**Kick-off memo: HDMI Type A socket for a game console's main board**

The console builder needs a right-angle socket for the port users plug into most. The same part will be sold to repairers. Volume is 2,000,000 a year. The price aim is US$0.20 each, packed in trays.

**Interfaces**
- Standard mating face: keyed opening 14.00 x 4.55 mm; plug 13.90 x 4.45 mm, stopping 6.5 mm inside. The tongue is 10.80 x 0.90 mm and starts 1.5 mm inside. It has 19 contacts at 1.00 mm pitch, ten on the wide side and nine on the other, offset by 0.50 mm.
- Narrow side up; opening centred 3.7 mm above a 1.6 mm board.
- One row of 19 surface pads at 0.50 mm pitch behind the socket, visible to a camera from above. Solder feet coplanar within 0.10 mm. The rest of the footprint is ours.
- The socket must ground to a gasket on the chassis wall, on both sides of a 17 mm wide opening. The gasket face lies 4.15 mm behind the mouth.

**Limits**
- 25 mm wide, 15 mm deep, 7.5 mm above the board, 1 mm below it; 3 g.
- Metal and plastic seen through the port are black, contacts excepted.

**Duty**
- 10,000 matings. Insertion at most 44.1 N; withdrawal 9.8 to 39.2 N. Plug shells come with four retaining windows, two or none.
- A 20 N cable tug, 20 mm ahead of the mouth, must not bend the port or load the signal joints.
- 40 V and 0.5 A a contact; at most 30 milliohms, mated.
- -20 to +85 °C; lead-free reflow peaking at 250 °C; plastic to UL 94 V-0.

**Our means**
We are a connector maker with moulding, die casting, turning, high-speed stamping, cable finishing and automatic assembly. Outside firms supply plating, wire, springs, machined parts, resins and metal strip.

The designer's answer:

### What the port has to bear

The plug brings three loads:

- **Push, 44.1 N.** It arrives where the plug stops, 6.5 mm inside, and must reach the board without passing through 19 small solder joints.
- **Pull, up to 39.2 N.** This acts on whatever grips the plug and on the contacts, and must also end in the board.
- **Cable tug, 20 N.** With board legs centred 8.98 and 12.58 mm behind the mouth, an upward tug puts 20 x 32.6 / 3.6 = 181 N on the front pair, or about 90 N a leg.

So a stiff metal tube takes the plug and carries its own legs. The plastic positions the contacts and stops the plug, and hands its loads to the tube.

### Layout: a tube, a plastic core and a cover

Below, y is measured back from the mouth.

| Choice | Taken | Alternative | Why it loses |
|---|---|---|---|
| Tube | One wrapped sheet, 0.4 mm, with its springs cut from it | Zinc casting, 0.8 mm wall | 38 x 0.8 x 11.2 mm at 6.7 mg/mm³ is 2.3 g of the 3 g allowed, and it still needs springs |
| Chassis ground | Separate cover with wings | Wings folded out of the tube's walls | Reaching 11.2 mm from centre uses 3.8 mm of wall, just where it joins mouth to legs |
| Contacts | Two combs moulded in | Contacts pressed in singly | 38 million insertions a year against 4 million combs |
| Contact metal | Brass | Phosphor bronze | About 25 milliohms of conductor against 14, from a limit of 30 |
| Stop behind the plastic | Two tabs of the tube | The cover alone | 44.1 N would reach the legs through 0.3 mm brass: four bends, 5.6 mm wide in all, and two ears 1.0 mm high |

### Gripping the plug without wearing out the springs

Four tapered fingers, two in the roof and two in the floor, ground the plug's shell and hold it. Each is 1.3 mm wide at the root and 0.8 mm near the tip, and 3.65 mm from root to crest. The roof fingers dip 0.21 mm into the mouth and the floor fingers 0.29 mm. A centred plug has 0.05 mm of play, so it lifts them 0.16 and 0.24 mm.

With a rigid root and an even width, a roof finger would see 1.5 x 193,000 x 0.4 x 0.156 / 3.65² = 1,360 MPa. The taper saves only about an eighth of that, so the root must give. A slot behind each roof finger leaves a 0.8 mm bar that can twist. The floor gives more because of its seam, so its fingers dip further. I estimate 5.7 N and 800 MPa at each roof finger, and 5.0 N and 740 MPa at each floor finger, still to be tested. This calls for hard strip: stainless steel of the 304 class, bought as 301, 3/4 hard, with a yield of 930 MPa or more. Annealed strip would take a set at the first plug.

The entry ramp is 32°. At a friction of 0.2, the fingers' 21.4 N in all costs 21.4 x tan(32° + 11.3°) = 20 N. The contacts add about 2 N.

### Taking the push into the board

The plug stops on the insulator's block. Two tabs, each 2.5 mm wide, are folded from the tube's roof behind that block. At 22 N each, acting at the tab's end 1.4 mm below the middle of the roof sheet, they see about 460 MPa. The cover stands at least 0.1 mm behind the block and only backs them up. On withdrawal, the block's shoulders stop on the rear edge of the tube's floor.

Four legs, 1.45 x 0.4 mm, reach 2.0 mm below the seating face. They pass through the 1.6 mm board by 0.4 mm, within the 1 mm allowed. Two pegs on the insulator locate the socket.

### Nineteen conductors in a 0.90 mm tongue

The blades are 0.2 mm thick and 0.45 mm wide, and stand 0.05 mm proud of the tongue. The plug supplies the springs, so these contacts can be plain brass. That saves money as well as resistance. The rows turn down at 10.3 and 10.9 mm behind the mouth, and all feet meet in one row. Feet 0.3 mm wide leave 0.2 mm between neighbours. They run 0.95 mm past the cover, where the camera sees them.

The half-pitch offset helps the mould. Steel teeth pass between the blades of one row and pinch those of the other against the far side.

### Reaching the gasket

The cover is an inverted U over the rear of the tube. Its wings face the gasket at 4.15 mm and reach 11.2 mm from centre, which gives 2.7 mm of land beside the opening. Its roof lies directly on the tube, so the socket stands only 6.65 mm above the board.

Lances in its sides catch in the tube's walls. Two sprung ears press on the tube's rear posts and carry the ground current.

### Pieces and how they are made

| Piece | Count | Material | Process | What it asks of the shape |
|---|---|---|---|---|
| Shell (tube) | 1 | Stainless steel, 301 strip, 3/4 hard, 0.4 mm; black nickel | Progressive die, wrapped, plated after forming | One thickness; inside bend radius 0.4 mm; locked seam |
| Shield (cover) | 1 | Brass C260, 0.3 mm; black nickel | Progressive die, then plated | Lances sheared free; windows right through the rear bend |
| Insulator | 1 | PPS-GF40, black | Insert moulding, drawn vertically | Draft, cored block, steel access to every blade |
| Lower contact | 10 | Brass C260, 0.2 mm; gold blades over nickel, tinned feet | Progressive die, plated on the reel | Tips on a carrier at 1.00 mm pitch |
| Upper contact | 9 | The same | The same | The same, with a longer drop |

At this volume dedicated dies and moulds are justified. PBT melts near 225 °C, below the reflow peak. PPS melts near 280 °C and suits V-0.

No finished components are bought. Strip, resin and plating come from suppliers.

### Order of assembly

1. Lay the lower comb in the mould and the upper comb over it, carrier on carrier.
2. Mould the insulator and snap off the carriers.
3. Push the shell over the insulator from the front, to its stop, and fold down the two tabs.
4. Lower the shield, so that its ears spring over the posts.
5. Support its side walls with a thin blade in the 0.3 mm gap, and press in the lances.
6. Test for shorts, check the feet by camera and pack in trays.

### Check against the brief

| Target | Verdict |
|---|---|
| Mating face | Met: 14.00 x 4.55 mm mouth, narrow side up, 10.80 x 0.90 mm tongue from 1.5 mm inside, plug stop at 6.5 mm, rows of ten and nine |
| Height of mouth centre | Met: 3.675 mm |
| Room | Met: 22.4 of 25 mm wide, 13.3 of 15 mm deep, 6.65 of 7.5 mm above the board; the pegs stand out 0.6 of 1 mm below |
| Mass | Met: 2.4 of 3 g |
| Gasket face | Met: 4.15 mm, both sides |
| Black where seen | Met: the tube and the plastic are black, and the cover takes the tube's black nickel too, because up to 0.8 mm of it shows on each side of the tube, inside the 17 mm opening, where plain nickel would be bright. Its contact with the gasket and with the tube must be tested |
| Pads and coplanarity | Pitch met at 0.50 mm, with 0.95 mm of each foot in view; feet drawn in one plane, 0.10 mm to be tested |
| Insertion | About 22 N estimated; to be tested |
| Withdrawal | Missed for some plugs: estimated 10.7 N with four windows, 9.2 N with two and about 6 N with none, at a friction of 0.2; below about 0.18, four windows fall short too. The four fingers must be widened, and their roots stiffened in step, to press a quarter harder at the same stress: this adds at least 5.4 x 0.2 = 1.1 N, which lifts two windows to about 10.3 N, only a twentieth above the limit, and brings insertion to about 27 N. Whether the grip lasts at a lower friction must be worked out, and then tested. The widths of the fingers and of the bars behind them, and the give of the seamed floor, must be worked out together. Plugs without windows would still hold at only about 7 N: will the buyer accept that? |
| 10,000 matings | Not shown: a forced plug can bend the fingers for good, as told below. Once they are redrawn, their fatigue must be worked out; fingers and gold are then to be tested |
| Cable tug | Missed locally: I estimate 1,000 to 1,250 MPa at the front legs' roots and the wall relief, above yield. The lasting bend should be small; this and the load on the signal joints are to be tested. The front legs must move towards the mouth, to lengthen the 3.6 mm between the pairs, and the relief needs a larger radius. But after 1.35 mm the legs come under the windows that catch the cover's lances, with the front pair still at 20 x 32.6 / 4.95 = 132 N, and the relief is only 0.6 mm wide, so it must be widened too. Legs, windows and relief must be laid out together, and the stresses then worked out afresh |
| 40 V, 0.5 A, 30 milliohms | Conductor at most about 14 milliohms; mated resistance, heating and proof voltage to be tested |
| Temperature, reflow, V-0 | To be tested on moulded sockets |
| US$0.20 | Not costed: materials, plating, tooling and assembly must be priced before release; brass contacts, gold on the blades only and moulding in combs serve it |

Weak spots still open:

- The roof fingers have no reserve. A plug forced against the roof brings their roots to an estimated 1,060 MPa, above yield. If the locked seam stiffens the floor, its fingers may reach 1,130 MPa when forced. Softer springs would lower a withdrawal force that is already short, so the length, width and dip of the fingers, and the bars behind them, must be chosen together to keep a forced finger below yield as well.
- The 3/4-hard strip is bent at one thickness, so it must be bought with a bend test at that radius.
- The legs keep the black nickel, which must be a solderable grade.
- The impedance of the signal pairs is not worked out. This must be done from the contacts' widths and gaps before release, and the result measured.

The model below still has the narrower fingers on their softer roots, the small relief radius and the front legs where they were. All three hold up its release, and so does the overstress of a forced finger.

design.py (build123d, millimetres) builds the pieces and their assembly, and ends with product, the parts list, where each made piece names the folder of its shop programs. Its other words: joins: how the copies of a body hold; order: each copy with the way it comes from, and how far; show: about six seconds of the product at work; stands: false if it is held, hung or bolted down; mounted: what a wall, door or bench holds; set: formed after fitting; part_of: the larger machine; limbs: a latch, tab or flap that bends as part of its piece; carries: the load of its use; yearly: how many are made in a year; spec: the ratings, loads, sizes and flows of such a product.

FILE: design.py
"""HDMI Type A socket, right angle and inverted, with an outer shield and chassis wings.

x runs across the mouth, y from the mouth to the rear, z up from the underside of the shell.
Shell and shield are bent to an inside radius of one thickness.
"""
from functools import cache
from math import cos, degrees, pi, radians, sin, tan

from build123d import *


# Mating face of an HDMI Type A receptacle
MOUTH_W, MOUTH_H, PLUG_H = 14.0, 4.55, 4.45
TONGUE_W, TONGUE_T, PITCH, BLADE_W = 10.8, 0.9, 1.0, 0.45
NOSE_Y, BLOCK_Y = 1.5, 6.5  # the tongue's nose, and the face that stops the plug
SEAT_Z = -1.0  # top of the 1.6 circuit board
CORNER_R, SMALL_R = 0.25, 0.15
SLIT, BITE = 0.02, 0.03  # the crack beside a lance, and how far a tab or a crush rib is squeezed

SHELL_STRIP = "stainless steel 301, 3/4 hard to ASTM A666, yield 930 MPa or more"
SHELL_T, SHELL_L = 0.4, 11.2
MOUTH_BEVEL, EDGE_BEVEL = 0.2, 0.12  # coined lead-ins: round the mouth, and on the finger tips and posts
ROOF_X, SHOULDER_Z, SLOPE, LEDGE = 5.2, 3.65, 50, 20  # the keying shoulder, on the middle of the sheet
LEG_W, LEG_L, LEG_R, LEG_YS = 1.45, 2.0, 0.65, (8.25, 11.85)
SKIRT_Z, POST_Z = 0.05, 3.0
ROOF_FINGER_X, FLOOR_FINGER_X = 2.85, 2.65
ROOT_Y, KNEE_Y, CREST_Y, TIP_L = 5.45, 2.65, 1.8, 0.65
FINGER_UP = 32  # the ramp that lets the plug in
ROOF_DOWN, FLOOR_DOWN = 17, 23  # the ramps that hold it: each finger dips as far as it can spring back, and the seamed floor gives more
ROOT_W, TIP_W, SLOT_W, FINGER_R = 1.3, 0.8, 0.65, 0.3
WINDOW_Y, WINDOW_W, WINDOW_STEP, WINDOW_R = 0.6, 2.1, 0.1, 0.5
CATCH_YS, CATCH_ZS = (5.85, 6.9), (1.15, 2.6)  # a lance bears under this window's top, and is clear of the rest
RELIEF_YS, RELIEF_Z, RELIEF_R, FLOOR_X = (4.55, 5.15), 1.1, 0.28, 6.15  # here the wall leaves the floor
TAB_XS, TAB_Y, TAB_Z = (1.5, 4.0), 11.1, 3.75  # two tabs are folded down behind the insulator
GAP_X, GAP_Y = 4.6, 10.3  # the gap in the roof's rear edge, in which the tabs stand free
BAR_XS, BAR_YS = (2.2, 4.1), (6.25, 6.85)  # a slot leaves a bar behind each roof finger, which twists and spares its root
SHELF_X, SHELF_Y = 3.0, 8.0  # the floor runs on under the insulator
DOVETAIL_YS, DOVETAIL_NECK, DOVETAIL_W, DOVETAIL_L = (1.9, 6.3), 0.7, 2.3, 0.8
DOVETAIL_R, SEAM_GAP = 0.2, 0.04

# Shield
SHIELD_T, SHIELD_W, SHIELD_Y = 0.3, 16.0, 5.5
WING_SPAN, WING_Y, WING_Z, WING_R = 22.4, 4.15, 4.65, 0.4
LANCE_Y, LANCE_L, LANCE_ZS, SLOT_Y = 5.5, 1.3, (1.25, 2.85), 7.1
LANCE_ANGLE, LANCED_ANGLE = 30, 8  # as staked, and as it leaves the die
CAM_L, CAM_H = 1.0, 0.6  # the lance's sloping top finds the catch, and draws the shield down until it is tight
NOTCH_XS, NOTCH_W, NOTCH_D, STUB_D = (3.2, 5.2), 0.7, 0.3, 0.15  # where the carrier is cut off
VENT_XS, KEYWAY_W, KEYWAY_Y = (2.55, 3.7), 2.1, 10.7
COVER_Y, HINGE_X = 11.65, 5.0
COVER_X, COVER_Z, HINGE_Z = 6.3, 4.2, 4.7  # outline of the rear cover
EAR_ZS, EAR_Y, EAR_GAP = (1.85, 2.85), 13.05, 0.09  # the post's corner bears in the ear's bend
EAR_TOE, EAR_FREE = 7, 3  # the ear turns in on to the post, and is bent further than it sits: its tip presses, and grounds the shield

DRAFT, BLEND_R = 0.5, 0.2
FIT, LEAD_IN = 0.1, 0.15  # clear of the shell all round, but for its crush ribs
RIB_R, RIB_L, RIB_YS = 0.3, 3.0, (7.2, 10.1)
REAR_Y = 11.55  # clear of the cover, so that the tabs take the push of the plug
KEY_W, KEY_L, KEY_CHAMFER = 1.9, 0.7, 0.1
PAD_XS, PAD_Y, PAD_R = (5.6, 6.85), 4.0, 0.4
PEG_X, PEG_Y, PEG_D, PEG_TIP_D, PEG_L, PEG_CONE = 5.0, 7.4, 1.4, 0.9, 2.2, 1.1
BEVEL_W, BEVEL_H, NOSE_CHAMFER = 0.7, 0.55, 0.15
POCKET_X, TOP_POCKET_YS, LOW_POCKET_YS = 5.3, (7.6, 9.7), (8.2, 9.6)
PIN_W, PIN_L, LOWER_PIN_YS, UPPER_PIN_YS = 0.35, 0.45, (4.1, 9.15), (3.3, 8.5)  # where the mould pinches each blade

# Contacts: odd pins below the tongue and even pins on it, with all feet in one row
CONTACT_T, CONTACT_R, TAIL_W, BLADE_PROUD = 0.2, 0.3, 0.3, 0.05
TIP_Y, RAMP_Y, RAMP_ANGLE = 1.6, 1.95, 35  # the carrier is snapped off just inside the nose
BLADE_YS, NECK_L, FOOT_Y = (2.8, 9.45), 0.3, 12.9
LOWER_COUNT, LOWER_DROP_Y = 10, 10.3
UPPER_COUNT, UPPER_DROP_Y = 9, 10.9

SHELL_H = MOUTH_H + 2 * SHELL_T
SHIELD_H = SHELL_H + SHIELD_T
WALL_X, SIDE_X = (MOUTH_W + SHELL_T) / 2, (SHIELD_W - SHIELD_T) / 2
ROOF_Z, TOP_Z = SHELL_H - SHELL_T / 2, SHIELD_H - SHIELD_T / 2
LEG_Z, END_Y = SEAT_Z - LEG_L, LEG_YS[1] + LEG_W
BACK_Y, POST_Y = COVER_Y + SHIELD_T / 2, COVER_Y + SHIELD_T + EAR_GAP
EAR_X = WALL_X + SHELL_T / 2 + EAR_GAP - SHIELD_T + 1.5 * SHIELD_T * tan(radians(90 + EAR_TOE) / 2)
TONGUE_Z, MID_Z, TONGUE_TOP = (SHELL_H - TONGUE_T) / 2, SHELL_H / 2, (SHELL_H + TONGUE_T) / 2
BLADE_RISE = TONGUE_T / 2 + BLADE_PROUD - CONTACT_T  # from the middle of the tongue to the back of a blade
TAB_END = TAB_Y + ROOF_Z - TAB_Z - (2 - pi / 2) * 1.5 * SHELL_T  # where the same length of tab ends while it is flat
BASE_Z = SEAT_Z + CONTACT_T


def slant(angle):
    return tan(radians(angle))


def both_sides(corners):
    """A half outline, followed by its mirror image."""
    return corners + [(-u, *rest) for u, *rest in reversed(corners)]


def box_corners(us, vs, radius=0):
    return [(us[0], vs[0], radius), (us[1], vs[0], radius), (us[1], vs[1], radius), (us[0], vs[1], radius)]


def contact_path(side, drop_y):
    """Buried tip, ramp, blade, drop and solder foot; side is -1 below the tongue and 1 on it."""
    tip_z, foot_z = MID_Z + side * CONTACT_T / 2, SEAT_Z + CONTACT_T / 2
    blade_z = tip_z + side * BLADE_RISE
    return [(TIP_Y, tip_z), (RAMP_Y, tip_z), (RAMP_Y + BLADE_RISE / slant(RAMP_ANGLE), blade_z),
            (drop_y, blade_z), (drop_y, foot_z), (FOOT_Y, foot_z)]


def finger_path(down):
    crest_z = (CREST_Y - KNEE_Y) * slant(down)
    return [(ROOT_Y, 0), (KNEE_Y, 0), (CREST_Y, crest_z),
            (CREST_Y - TIP_L * cos(radians(FINGER_UP)), crest_z + TIP_L * sin(radians(FINGER_UP)))]


def lance_path(angle):
    return [(SIDE_X, LANCE_Y - SHIELD_T), (SIDE_X, LANCE_Y),
            (SIDE_X - LANCE_L * sin(radians(angle)), LANCE_Y + LANCE_L * cos(radians(angle)))]


# Middle lines of the bent sheet
SLOPE_RUN = (ROOF_Z - SHOULDER_Z - (WALL_X - ROOF_X) * slant(LEDGE)) / (slant(SLOPE) - slant(LEDGE))
TUBE_PATH = [(0, ROOF_Z), (ROOF_X, ROOF_Z), (ROOF_X + SLOPE_RUN, ROOF_Z - SLOPE_RUN * slant(SLOPE)),
             (WALL_X, SHOULDER_Z), (WALL_X, SHELL_T / 2), (0, SHELL_T / 2)]
TAB_PATH = [(GAP_Y, ROOF_Z), (TAB_Y, ROOF_Z), (TAB_Y, TAB_Z)]
HOOD_PATH = [(0, TOP_Z), (SIDE_X, TOP_Z), (SIDE_X, SKIRT_Z)]
WING_PATH = [(SIDE_X, SHIELD_Y), (SIDE_X, WING_Y + SHIELD_T / 2), (WING_SPAN / 2, WING_Y + SHIELD_T / 2)]
COVER_PATH = [(SHELL_L, TOP_Z), (BACK_Y, TOP_Z), (BACK_Y, SKIRT_Z)]
EAR_PATH = [(COVER_X, BACK_Y), (EAR_X, BACK_Y), (EAR_X - (EAR_Y - BACK_Y) * slant(EAR_TOE), EAR_Y)]
LOWER_PATH, UPPER_PATH = contact_path(-1, LOWER_DROP_Y), contact_path(1, UPPER_DROP_Y)

# Cut outlines: corners, each with its radius
WALL_EDGE = [  # y and z on the shell's side wall: the relief, two legs, and the post behind the ear's notch
    (RELIEF_YS[0], RELIEF_Z, RELIEF_R), (RELIEF_YS[1], RELIEF_Z, RELIEF_R), (RELIEF_YS[1], SKIRT_Z, CORNER_R),
    (LEG_YS[0], SKIRT_Z, CORNER_R), (LEG_YS[0], LEG_Z, LEG_R), (LEG_YS[0] + LEG_W, LEG_Z, LEG_R), (LEG_YS[0] + LEG_W, SKIRT_Z, CORNER_R),
    (LEG_YS[1], SKIRT_Z, CORNER_R), (LEG_YS[1], LEG_Z, LEG_R), (END_Y, LEG_Z, LEG_R), (END_Y, POST_Z, CORNER_R),
    (POST_Y, POST_Z, CORNER_R), (POST_Y, EAR_ZS[0] - SMALL_R, CORNER_R), (SHELL_L, EAR_ZS[0] - SMALL_R, CORNER_R)]
CATCH = box_corners(CATCH_YS, CATCH_ZS, SMALL_R)
BAR_SLOT = box_corners(BAR_XS, BAR_YS, CORNER_R)
REAR_GAP = [box_corners(xs, (GAP_Y, END_Y), radius)  # between the tabs, under a tab, and beside it
            for xs, radius in (((-TAB_XS[0], TAB_XS[0]), CORNER_R), (TAB_XS, 0), ((TAB_XS[1], GAP_X), CORNER_R))]
FLOOR_EDGE = [(SHELF_X, SHELF_Y, CORNER_R), (SHELF_X, BLOCK_Y, CORNER_R), (FLOOR_X, BLOCK_Y, CORNER_R), (FLOOR_X, RELIEF_YS[0], RELIEF_R)]
SEAM = [(0, 0), *((x, y + width / 2) for y in DOVETAIL_YS for x, width in (
    (0, -DOVETAIL_NECK), (DOVETAIL_L, -DOVETAIL_W), (DOVETAIL_L, DOVETAIL_W), (0, DOVETAIL_NECK))), (0, SHELF_Y)]
WINDOW = [(-ROOT_W / 2, ROOT_Y, FINGER_R), (-ROOT_W / 2 - SLOT_W, ROOT_Y, FINGER_R),
          (-WINDOW_W / 2, WINDOW_Y + WINDOW_STEP, WINDOW_R), (0, WINDOW_Y + WINDOW_STEP, 0),
          (2 * WINDOW_STEP, WINDOW_Y, FINGER_R), (WINDOW_W / 2, WINDOW_Y, WINDOW_R),
          (ROOT_W / 2 + SLOT_W, ROOT_Y, FINGER_R), (ROOT_W / 2, ROOT_Y, FINGER_R)]
KNEE, WAIST = (TIP_W / 2, KNEE_Y, 0), ((ROOT_W + TIP_W) / 4, (ROOT_Y + KNEE_Y) / 2, 0)
CARRIER_NOTCH = [(NOTCH_XS[0] - NOTCH_W / 2, SHIELD_Y, 0), (NOTCH_XS[0], SHIELD_Y + NOTCH_D, SMALL_R),
                 (NOTCH_XS[0] + STUB_D, SHIELD_Y + STUB_D, 0), (NOTCH_XS[1] - STUB_D, SHIELD_Y + STUB_D, 0),
                 (NOTCH_XS[1], SHIELD_Y + NOTCH_D, SMALL_R), (NOTCH_XS[1] + NOTCH_W / 2, SHIELD_Y, 0)]
COVER_EDGE = [(HINGE_X, COVER_Z, CORNER_R), (COVER_X, COVER_Z, CORNER_R), (COVER_X, SKIRT_Z, CORNER_R)]
KEYWAY = box_corners((-KEYWAY_W / 2, KEYWAY_W / 2), (KEYWAY_Y, END_Y), CORNER_R)
CONTACT_EDGE = [(TAIL_W / 2, BLADE_YS[0] - NECK_L, SMALL_R), (BLADE_W / 2, BLADE_YS[0], SMALL_R),
                (BLADE_W / 2, BLADE_YS[1], SMALL_R), (TAIL_W / 2, BLADE_YS[1] + NECK_L, SMALL_R)]

LOWER_ROW = GridLocations(PITCH, 0, LOWER_COUNT, 1).locations
UPPER_ROW = GridLocations(PITCH, 0, UPPER_COUNT, 1).locations
FINGERS = {"left roof finger": (Location((-ROOF_FINGER_X, 0, ROOF_Z)), ROOF_DOWN),
           "right roof finger": (Location((ROOF_FINGER_X, 0, ROOF_Z)), ROOF_DOWN),
           "left floor finger": (Location((-FLOOR_FINGER_X, 0, SHELL_T / 2), (0, 180, 0)), FLOOR_DOWN),
           "right floor finger": (Location((FLOOR_FINGER_X, 0, SHELL_T / 2), (0, 180, 0)), FLOOR_DOWN)}


def outline(corners):
    """A face from corners (u, v, radius)."""
    with BuildSketch(mode=Mode.PRIVATE) as face:
        with BuildLine():
            Polyline([corner[:2] for corner in corners], close=True)
        make_face()
        for u, v, radius in corners:
            if radius:
                fillet(face.vertices().sort_by_distance((u, v, 0))[0], radius)
    return face.sketch


def bent(path, thickness, radius=None):
    """The section of a sheet that is bent along a middle line."""
    with BuildSketch(mode=Mode.PRIVATE) as section:
        for side in (Side.LEFT, Side.RIGHT):
            with BuildLine():
                FilletPolyline(path, radius=(radius or thickness) + thickness / 2)
                offset(amount=thickness / 2, side=side)
            make_face()
    return section.sketch


@cache
def finger(down):
    """A tapered grounding spring, whose crest dips into the plug's way."""
    with BuildPart(mode=Mode.PRIVATE) as spring:
        with BuildSketch(Plane.YZ) as section:
            add(bent(finger_path(down), SHELL_T))
            chamfer(section.vertices().sort_by_distance(finger_path(down)[-1])[1], EDGE_BEVEL)
        extrude(amount=ROOT_W, both=True)
        tip_y = spring.part.bounding_box().min.Y
        with BuildSketch():
            add(outline(both_sides([(ROOT_W / 2, ROOT_Y, 0), KNEE, (TIP_W / 2, tip_y, FINGER_R)])))
        extrude(amount=SHELL_H, both=True, mode=Mode.INTERSECT)
    return spring.part


def make_shell(staked=True):
    """The tabs leave the die flat and cut free, and are folded down behind the insulator after fitting."""
    with BuildPart() as shell:
        # Half of the keyed tube; the middle of its floor runs on under the insulator
        with BuildSketch(Plane.XZ):
            add(bent(TUBE_PATH, SHELL_T))
        extrude(amount=-SHELL_L)
        rim = shell.edges().group_by(Axis.Y)[0].filter_by(lambda edge: edge.center().X > SLIT)
        chamfer(min(Wire.combine(rim), key=lambda wire: wire.length).edges(), MOUTH_BEVEL)
        with BuildSketch():
            add(outline([(0, SHELF_Y, 0), *FLOOR_EDGE, (MOUTH_W, RELIEF_YS[0], 0), (MOUTH_W, END_Y, 0), (0, END_Y, 0)]))
        extrude(amount=POST_Z, mode=Mode.SUBTRACT)
        # Side wall, which runs on unbroken under the catch to the legs
        with BuildSketch(Plane.YZ.offset(WALL_X)):
            add(outline([(MOUTH_BEVEL, POST_Z, 0), (MOUTH_BEVEL, 2 * SHELL_T, 0), (RELIEF_YS[0], 2 * SHELL_T, 0), *WALL_EDGE, (SHELL_L, POST_Z, 0)]))
            add(outline(CATCH), mode=Mode.SUBTRACT)
        extrude(amount=SHELL_T / 2, both=True)
        # Lead-in on the post, for the shield's ear
        with BuildSketch(Plane.XZ.offset(-COVER_Y)), Locations((WALL_X + SHELL_T / 2, POST_Z)):
            RegularPolygon(EDGE_BEVEL, 4)
        extrude(amount=COVER_Y - END_Y, mode=Mode.SUBTRACT)
        # Slot behind the roof finger, and the tab that takes the push of the plug
        with BuildSketch(Plane.XY.offset(SHELL_H)):
            add([outline(corners) for corners in (BAR_SLOT, *REAR_GAP)])
        extrude(amount=-SHELL_T, mode=Mode.SUBTRACT)
        with BuildSketch(Plane.YZ.offset(TAB_XS[0])):
            add(bent(TAB_PATH, SHELL_T) if staked else outline(box_corners((GAP_Y, TAB_END), (SHELL_H - SHELL_T, SHELL_H))))
        extrude(amount=TAB_XS[1] - TAB_XS[0])
        mirror(about=Plane.YZ)
        # Four spring fingers in their windows
        for place, down in FINGERS.values():
            with BuildSketch(Plane(place)):
                add(outline(WINDOW + both_sides([WAIST])))
            extrude(amount=SHELL_T, both=True, mode=Mode.SUBTRACT)
            add(place * finger(down))
        # Dovetailed seam
        with BuildSketch():
            add(bent(SEAM, SEAM_GAP, DOVETAIL_R - SEAM_GAP / 2))
        extrude(amount=SHELL_T, mode=Mode.SUBTRACT)
    return shell.part


def make_shield(staked=True):
    """The lances leave the die sheared free and barely bent, and are pressed on into the shell's catches after fitting."""
    with BuildPart() as shield:
        # Half of the roof, and one side wall
        with BuildSketch(Plane.XZ.offset(-SHIELD_Y)):
            add(bent(HOOD_PATH, SHIELD_T))
        extrude(amount=SHIELD_Y - SHELL_L)
        fillet(shield.edges().filter_by(Axis.X).group_by(Axis.Z)[0].sort_by(Axis.Y)[-1], WING_R)
        with BuildSketch(Plane.XY.offset(SHELL_H)):
            add(outline(CARRIER_NOTCH))
        extrude(amount=SHIELD_T, mode=Mode.SUBTRACT)
        # Wing, for the chassis or its gasket to bear on
        with BuildSketch(Plane.XY.offset(SKIRT_Z)):
            add(bent(WING_PATH, SHIELD_T))
        extrude(amount=WING_Z - SKIRT_Z)
        fillet(shield.edges().filter_by(Axis.Y).group_by(Axis.X)[-1], WING_R)
        fillet(shield.edges().sort_by_distance((SIDE_X, SHIELD_Y, WING_Z))[0], SMALL_R)
        # Lance, with its sloping top
        with BuildSketch(Plane.YZ.offset(SIDE_X)):
            add(outline(box_corners((LANCE_Y - SMALL_R, SLOT_Y), LANCE_ZS, SMALL_R / 2)))
        extrude(amount=SHIELD_T, both=True, mode=Mode.SUBTRACT)
        with BuildPart() as lance:
            with BuildSketch(Plane.XY.offset(LANCE_ZS[0] + SLIT)):
                add(bent(lance_path(LANCE_ANGLE if staked else LANCED_ANGLE), SHIELD_T))
            extrude(amount=LANCE_ZS[1] - LANCE_ZS[0] - 2 * SLIT)
            top = lance.faces().sort_by(Axis.Z)[-1]
            chamfer(top.edges().sort_by(Axis.Y)[-1], CAM_L, CAM_H, reference=top)
        # Rear cover, which screens the contacts and backs up the tabs
        with BuildPart():
            with BuildSketch(Plane.YZ):
                add(bent(COVER_PATH, SHIELD_T))
            extrude(amount=COVER_X)
            with BuildSketch(Plane.XZ):
                add(outline([(0, SHIELD_H, 0), (HINGE_X, SHIELD_H, 0), *COVER_EDGE, (0, SKIRT_Z, 0)]))
            extrude(amount=-END_Y, mode=Mode.INTERSECT)
        # Ear, which hooks round the post of the rear leg and pinches it
        with BuildSketch(Plane.XY.offset(EAR_ZS[0])):
            add(bent(EAR_PATH, SHIELD_T))
        extrude(amount=EAR_ZS[1] - EAR_ZS[0])
        fillet(shield.faces().sort_by(Axis.Y)[-1].edges().filter_by(Plane.XY), CORNER_R)
        # Windows through the cover's bend
        with BuildSketch(Plane.XY.offset(HINGE_Z)):
            add([outline(KEYWAY), outline(box_corners(VENT_XS, (SHELL_L, END_Y), SMALL_R))])
        extrude(amount=SHIELD_H, mode=Mode.SUBTRACT)
        mirror(about=Plane.YZ)
    return shield.part


@cache
def contact(*path):
    with BuildPart(mode=Mode.PRIVATE) as strip:
        with BuildSketch(Plane.YZ):
            add(bent(path, CONTACT_T, CONTACT_R))
        extrude(amount=BLADE_W, both=True)
        with BuildSketch():
            add(outline(both_sides([(TAIL_W / 2, 0, 0), *CONTACT_EDGE, (TAIL_W / 2, FOOT_Y, 0)])))
        extrude(amount=SHELL_H, both=True, mode=Mode.INTERSECT)
    return strip.part


def make_lower_contact():
    return contact(*LOWER_PATH)


def make_upper_contact():
    return contact(*UPPER_PATH)


def all_contacts(start_y):
    """Both rows, with their tips run on to start_y, as they are on the carriers."""
    return [place * contact((start_y, path[0][1]), *path[1:])
            for row, path in ((LOWER_ROW, LOWER_PATH), (UPPER_ROW, UPPER_PATH)) for place in row]

def pinch_pins(side, row, ys):
    """The mould's teeth pass between the blades of the other row, and press each blade of this one on to the far steel."""
    gap = PITCH - BLADE_W
    with BuildPart(mode=Mode.PRIVATE) as teeth:
        with BuildSketch(*[Plane.XZ.offset(-y) for y in ys]), Locations([(place.position.X, MID_Z) for place in row]):
            add(outline(both_sides([(PIN_W / 2, side * BLADE_RISE, 0), (gap / 2, -side * BLADE_RISE, 0), (gap / 2, -side * TONGUE_T, 0)])))
        extrude(amount=PIN_L / 2, both=True)
    return teeth.part

def make_insulator():
    """Moulded round the contacts, and drawn along z."""
    inserts = [*all_contacts(NOSE_Y), pinch_pins(-1, LOWER_ROW, LOWER_PIN_YS), pinch_pins(1, UPPER_ROW, UPPER_PIN_YS)]
    with BuildPart() as insulator:
        # Block, shaped to the inside of the shell
        with BuildSketch(Plane.XY.offset(BASE_Z)):
            add(outline(box_corners((FIT - MOUTH_W / 2, MOUTH_W / 2 - FIT), (BLOCK_Y, REAR_Y))))
        extrude(amount=SHELL_H - BASE_Z, taper=DRAFT)
        with BuildSketch(Plane.XZ):
            add(outline(both_sides([(x, z, 1.5 * SHELL_T) for x, z in TUBE_PATH[1:4]] + [(WALL_X, LEG_Z, 0)])))
            offset(amount=-SHELL_T / 2 - FIT)
        extrude(amount=-END_Y, mode=Mode.INTERSECT)
        # Key, which stands in the shield's window
        with BuildSketch(Plane.XY.offset(SHELL_H - SHELL_T - FIT)):
            add(outline(box_corners((-KEY_W / 2, KEY_W / 2), (KEYWAY_Y + FIT, KEYWAY_Y + FIT + KEY_L), SMALL_R)))
        extrude(amount=FIT + SHELL_T + SHIELD_T)
        chamfer(insulator.edges().group_by(Axis.Z)[-1], KEY_CHAMFER)
        # Tongue, with bevelled sides and a chamfered nose
        with BuildSketch(Plane.XZ.offset(-NOSE_Y)):
            add(outline(both_sides([(TONGUE_W / 2, TONGUE_Z, 0), (TONGUE_W / 2, TONGUE_TOP - BEVEL_H, 0), (TONGUE_W / 2 - BEVEL_W, TONGUE_TOP, 0)])))
        extrude(amount=NOSE_Y - TOP_POCKET_YS[0])
        fillet(insulator.edges(Select.NEW).filter_by(Axis.X), BLEND_R)
        chamfer(insulator.edges().group_by(Axis.Y)[0].filter_by(Axis.X), NOSE_CHAMFER)
        # Room for the shell's shelf, and two pockets whose steel backs the blades
        for half, ys, floor_z, depth in ((SHELF_X + CORNER_R, (PAD_Y, LOW_POCKET_YS[0] + PAD_R), SHELL_T + FIT, -SHELL_H),
                                         (POCKET_X, LOW_POCKET_YS, TONGUE_Z, -SHELL_H),
                                         (POCKET_X, TOP_POCKET_YS, TONGUE_TOP, SHELL_H)):
            with BuildPart(mode=Mode.SUBTRACT) as pocket:
                with BuildSketch(Plane.XY.offset(floor_z)):
                    add(outline(box_corners((-half, half), ys)))
                extrude(amount=depth, taper=-DRAFT)
                fillet(pocket.edges(), BLEND_R)
        chamfer(insulator.edges().sort_by_distance((0, BLOCK_Y, SHELL_T + FIT))[0], LEAD_IN)
        # Crush rib on the shelf, which holds the block up against those under the roof
        with Locations((0, RIB_YS[0], SHELL_T + RIB_R - BITE)):
            Cylinder(RIB_R, RIB_L, rotation=(0, 90, 0))
        for side in (-1, 1):
            # A recess, over whose round shoulder a tab is folded
            tab_x, tab_w, face_y = side * sum(TAB_XS) / 2, TAB_XS[1] - TAB_XS[0], TAB_Y - SHELL_T / 2 + BITE
            with Locations((tab_x, face_y, TAB_Z - LEAD_IN)):
                Box(tab_w + 2 * LEAD_IN, END_Y, SHELL_H, align=(Align.CENTER, Align.MIN, Align.MIN), mode=Mode.SUBTRACT)
            fillet(insulator.edges().sort_by_distance((tab_x, face_y, SHELL_H))[0], SHELL_T)
            # Crush ribs under the roof and on the side wall, which centre the tongue in the mouth
            with Locations([(tab_x, y, SHELL_H - SHELL_T - RIB_R + BITE) for y in RIB_YS]):
                Cylinder(RIB_R, tab_w, rotation=(0, 90, 0))
            with Locations([(side * (MOUTH_W / 2 - RIB_R + BITE), y, BASE_Z + RIB_L / 2) for y in RIB_YS]):
                Cylinder(RIB_R, RIB_L)
            # A pad that stands on the board and reaches under the shell's floor, which it leaves room to spring
            with BuildPart() as pad:
                with BuildSketch(Plane.XY.offset(SEAT_Z)):
                    add(outline(box_corners([side * x for x in PAD_XS], (PAD_Y, REAR_Y - PAD_R), PAD_R)))
                extrude(amount=-SEAT_Z - FIT)
                chamfer(pad.edges().group_by(Axis.Z)[-1], LEAD_IN)
            # A peg that locates the socket on the board
            with BuildSketch(Plane.XZ.offset(-PEG_Y).shift_origin((side * PEG_X, PEG_Y, SEAT_Z))):
                Polygon((0, -SEAT_Z), (0, -PEG_L), (PEG_TIP_D / 2, -PEG_L), (PEG_D / 2, PEG_CONE - PEG_L), (PEG_D / 2, -SEAT_Z), align=None)
            revolve(axis=Axis((side * PEG_X, PEG_Y, 0), (0, 0, 1)))
        add(inserts, mode=Mode.SUBTRACT)
    return insulator.part


UP = Location((0, 0, PEG_L - SEAT_Z))

if __name__ == "__main__":
    assembly = Compound(children=[
        UP * make_shell(),  # Shell-1
        UP * make_shield(),  # Shield-1
        UP * make_insulator(),  # Insulator-1
        *[UP * place * make_lower_contact() for place in LOWER_ROW],  # Lower contact
        *[UP * place * make_upper_contact() for place in UPPER_ROW],  # Upper contact
    ])

LOWER_CONTACTS = [f"Lower contact-{n + 1}" for n in range(LOWER_COUNT)]
UPPER_CONTACTS = [f"Upper contact-{n + 1}" for n in range(UPPER_COUNT)]
DIPS = {name: -finger(down).bounding_box().min.Z - SHELL_T / 2 for name, (_, down) in FINGERS.items()}
FULL_SWING, MATED_SWING = (  # the plug is forced against the finger's own wall, or lies in the middle
    {name: round(degrees((dip - play) / (ROOT_Y - CREST_Y)), 1) for name, dip in DIPS.items()} for play in (0, (MOUTH_H - PLUG_H) / 2))
PUSH_IN, PULL_OUT = 44.1, 39.2  # the most that a plug may take, in newtons

product = {
    "name": "HDMI Type A socket",
    "yearly": 2000000,
    "part_of": "game console main board",
    "stands": False,
    "mounted": ["Shell-1"],  # by its soldered legs; the board also holds the 19 feet and the pegs
    "pieces": {
        # Black nickel plate, which conducts and solders
        "Shell": {"folder": "shell", "material": "stainless steel 304", "strip": SHELL_STRIP, "finish": "blackened steel", "set": True},
        "Shield": {"folder": "shield", "material": "brass C260", "finish": "blackened steel", "set": True},
        "Insulator": {"folder": "insulator", "material": "PPS-GF40", "finish": "black plastic"},
        # Gold on the blades only; the feet are tinned
        "Lower contact": {"folder": "lower_contact", "material": "brass C260", "finish": "gold"},
        "Upper contact": {"folder": "upper_contact", "material": "brass C260", "finish": "gold"},
    },
    "joins": [*(["Insulator-1", name, "overmould"] for name in LOWER_CONTACTS + UPPER_CONTACTS),
              ["Shell-1", "Insulator-1", "stake"], ["Shield-1", "Shell-1", "stake"]],
    "limbs": [{"name": name, "of": "Shell-1",
               "box": [place.position + (-ROOT_W / 2, WINDOW_Y + FINGER_R, -SHELL_T - SMALL_R), place.position + (ROOT_W / 2, ROOT_Y - FINGER_R, SHELL_T + SMALL_R)],
               "at": (UP * place).position + (0, ROOT_Y, 0), "axis": -place.x_axis.direction, "range": [0, FULL_SWING[name]]}
              for name, (place, _) in FINGERS.items()],
    "order": [
        # Each row is laid in the mould as one comb on its carrier, and the insulator is injected round them, not put on
        {"group": "insert moulding", "steps": [
            {"put": LOWER_CONTACTS},
            {"put": UPPER_CONTACTS, "from": [0, 0, 1], "travel": 6},
            {"put": ["Insulator-1"], "from": [0, 0, 1], "travel": 10}]},
        {"put": ["@insert moulding"]},
        {"put": ["Shell-1"], "from": [0, -1, 0], "travel": 14},
        {"put": ["Shield-1"], "from": [0, 0, 1], "travel": 8},
    ],
    "show": [{"move": {name: mated * MATED_SWING[name] for name in FINGERS}, "seconds": 1.5} for mated in (1, 0, 1, 0)],
    "carries": [{"on": ["Insulator-1"], "newtons": PUSH_IN, "way": [0, 1, 0]}],
    "spec": {"size": [WING_SPAN, END_Y, SHIELD_H + PEG_L - SEAT_Z], "grams": 2.4, "volts": 40,
             "loads": [{"on": "Insulator-1", "newtons": PULL_OUT, "way": [0, -1, 0]}]},  # the fingers take a share
}
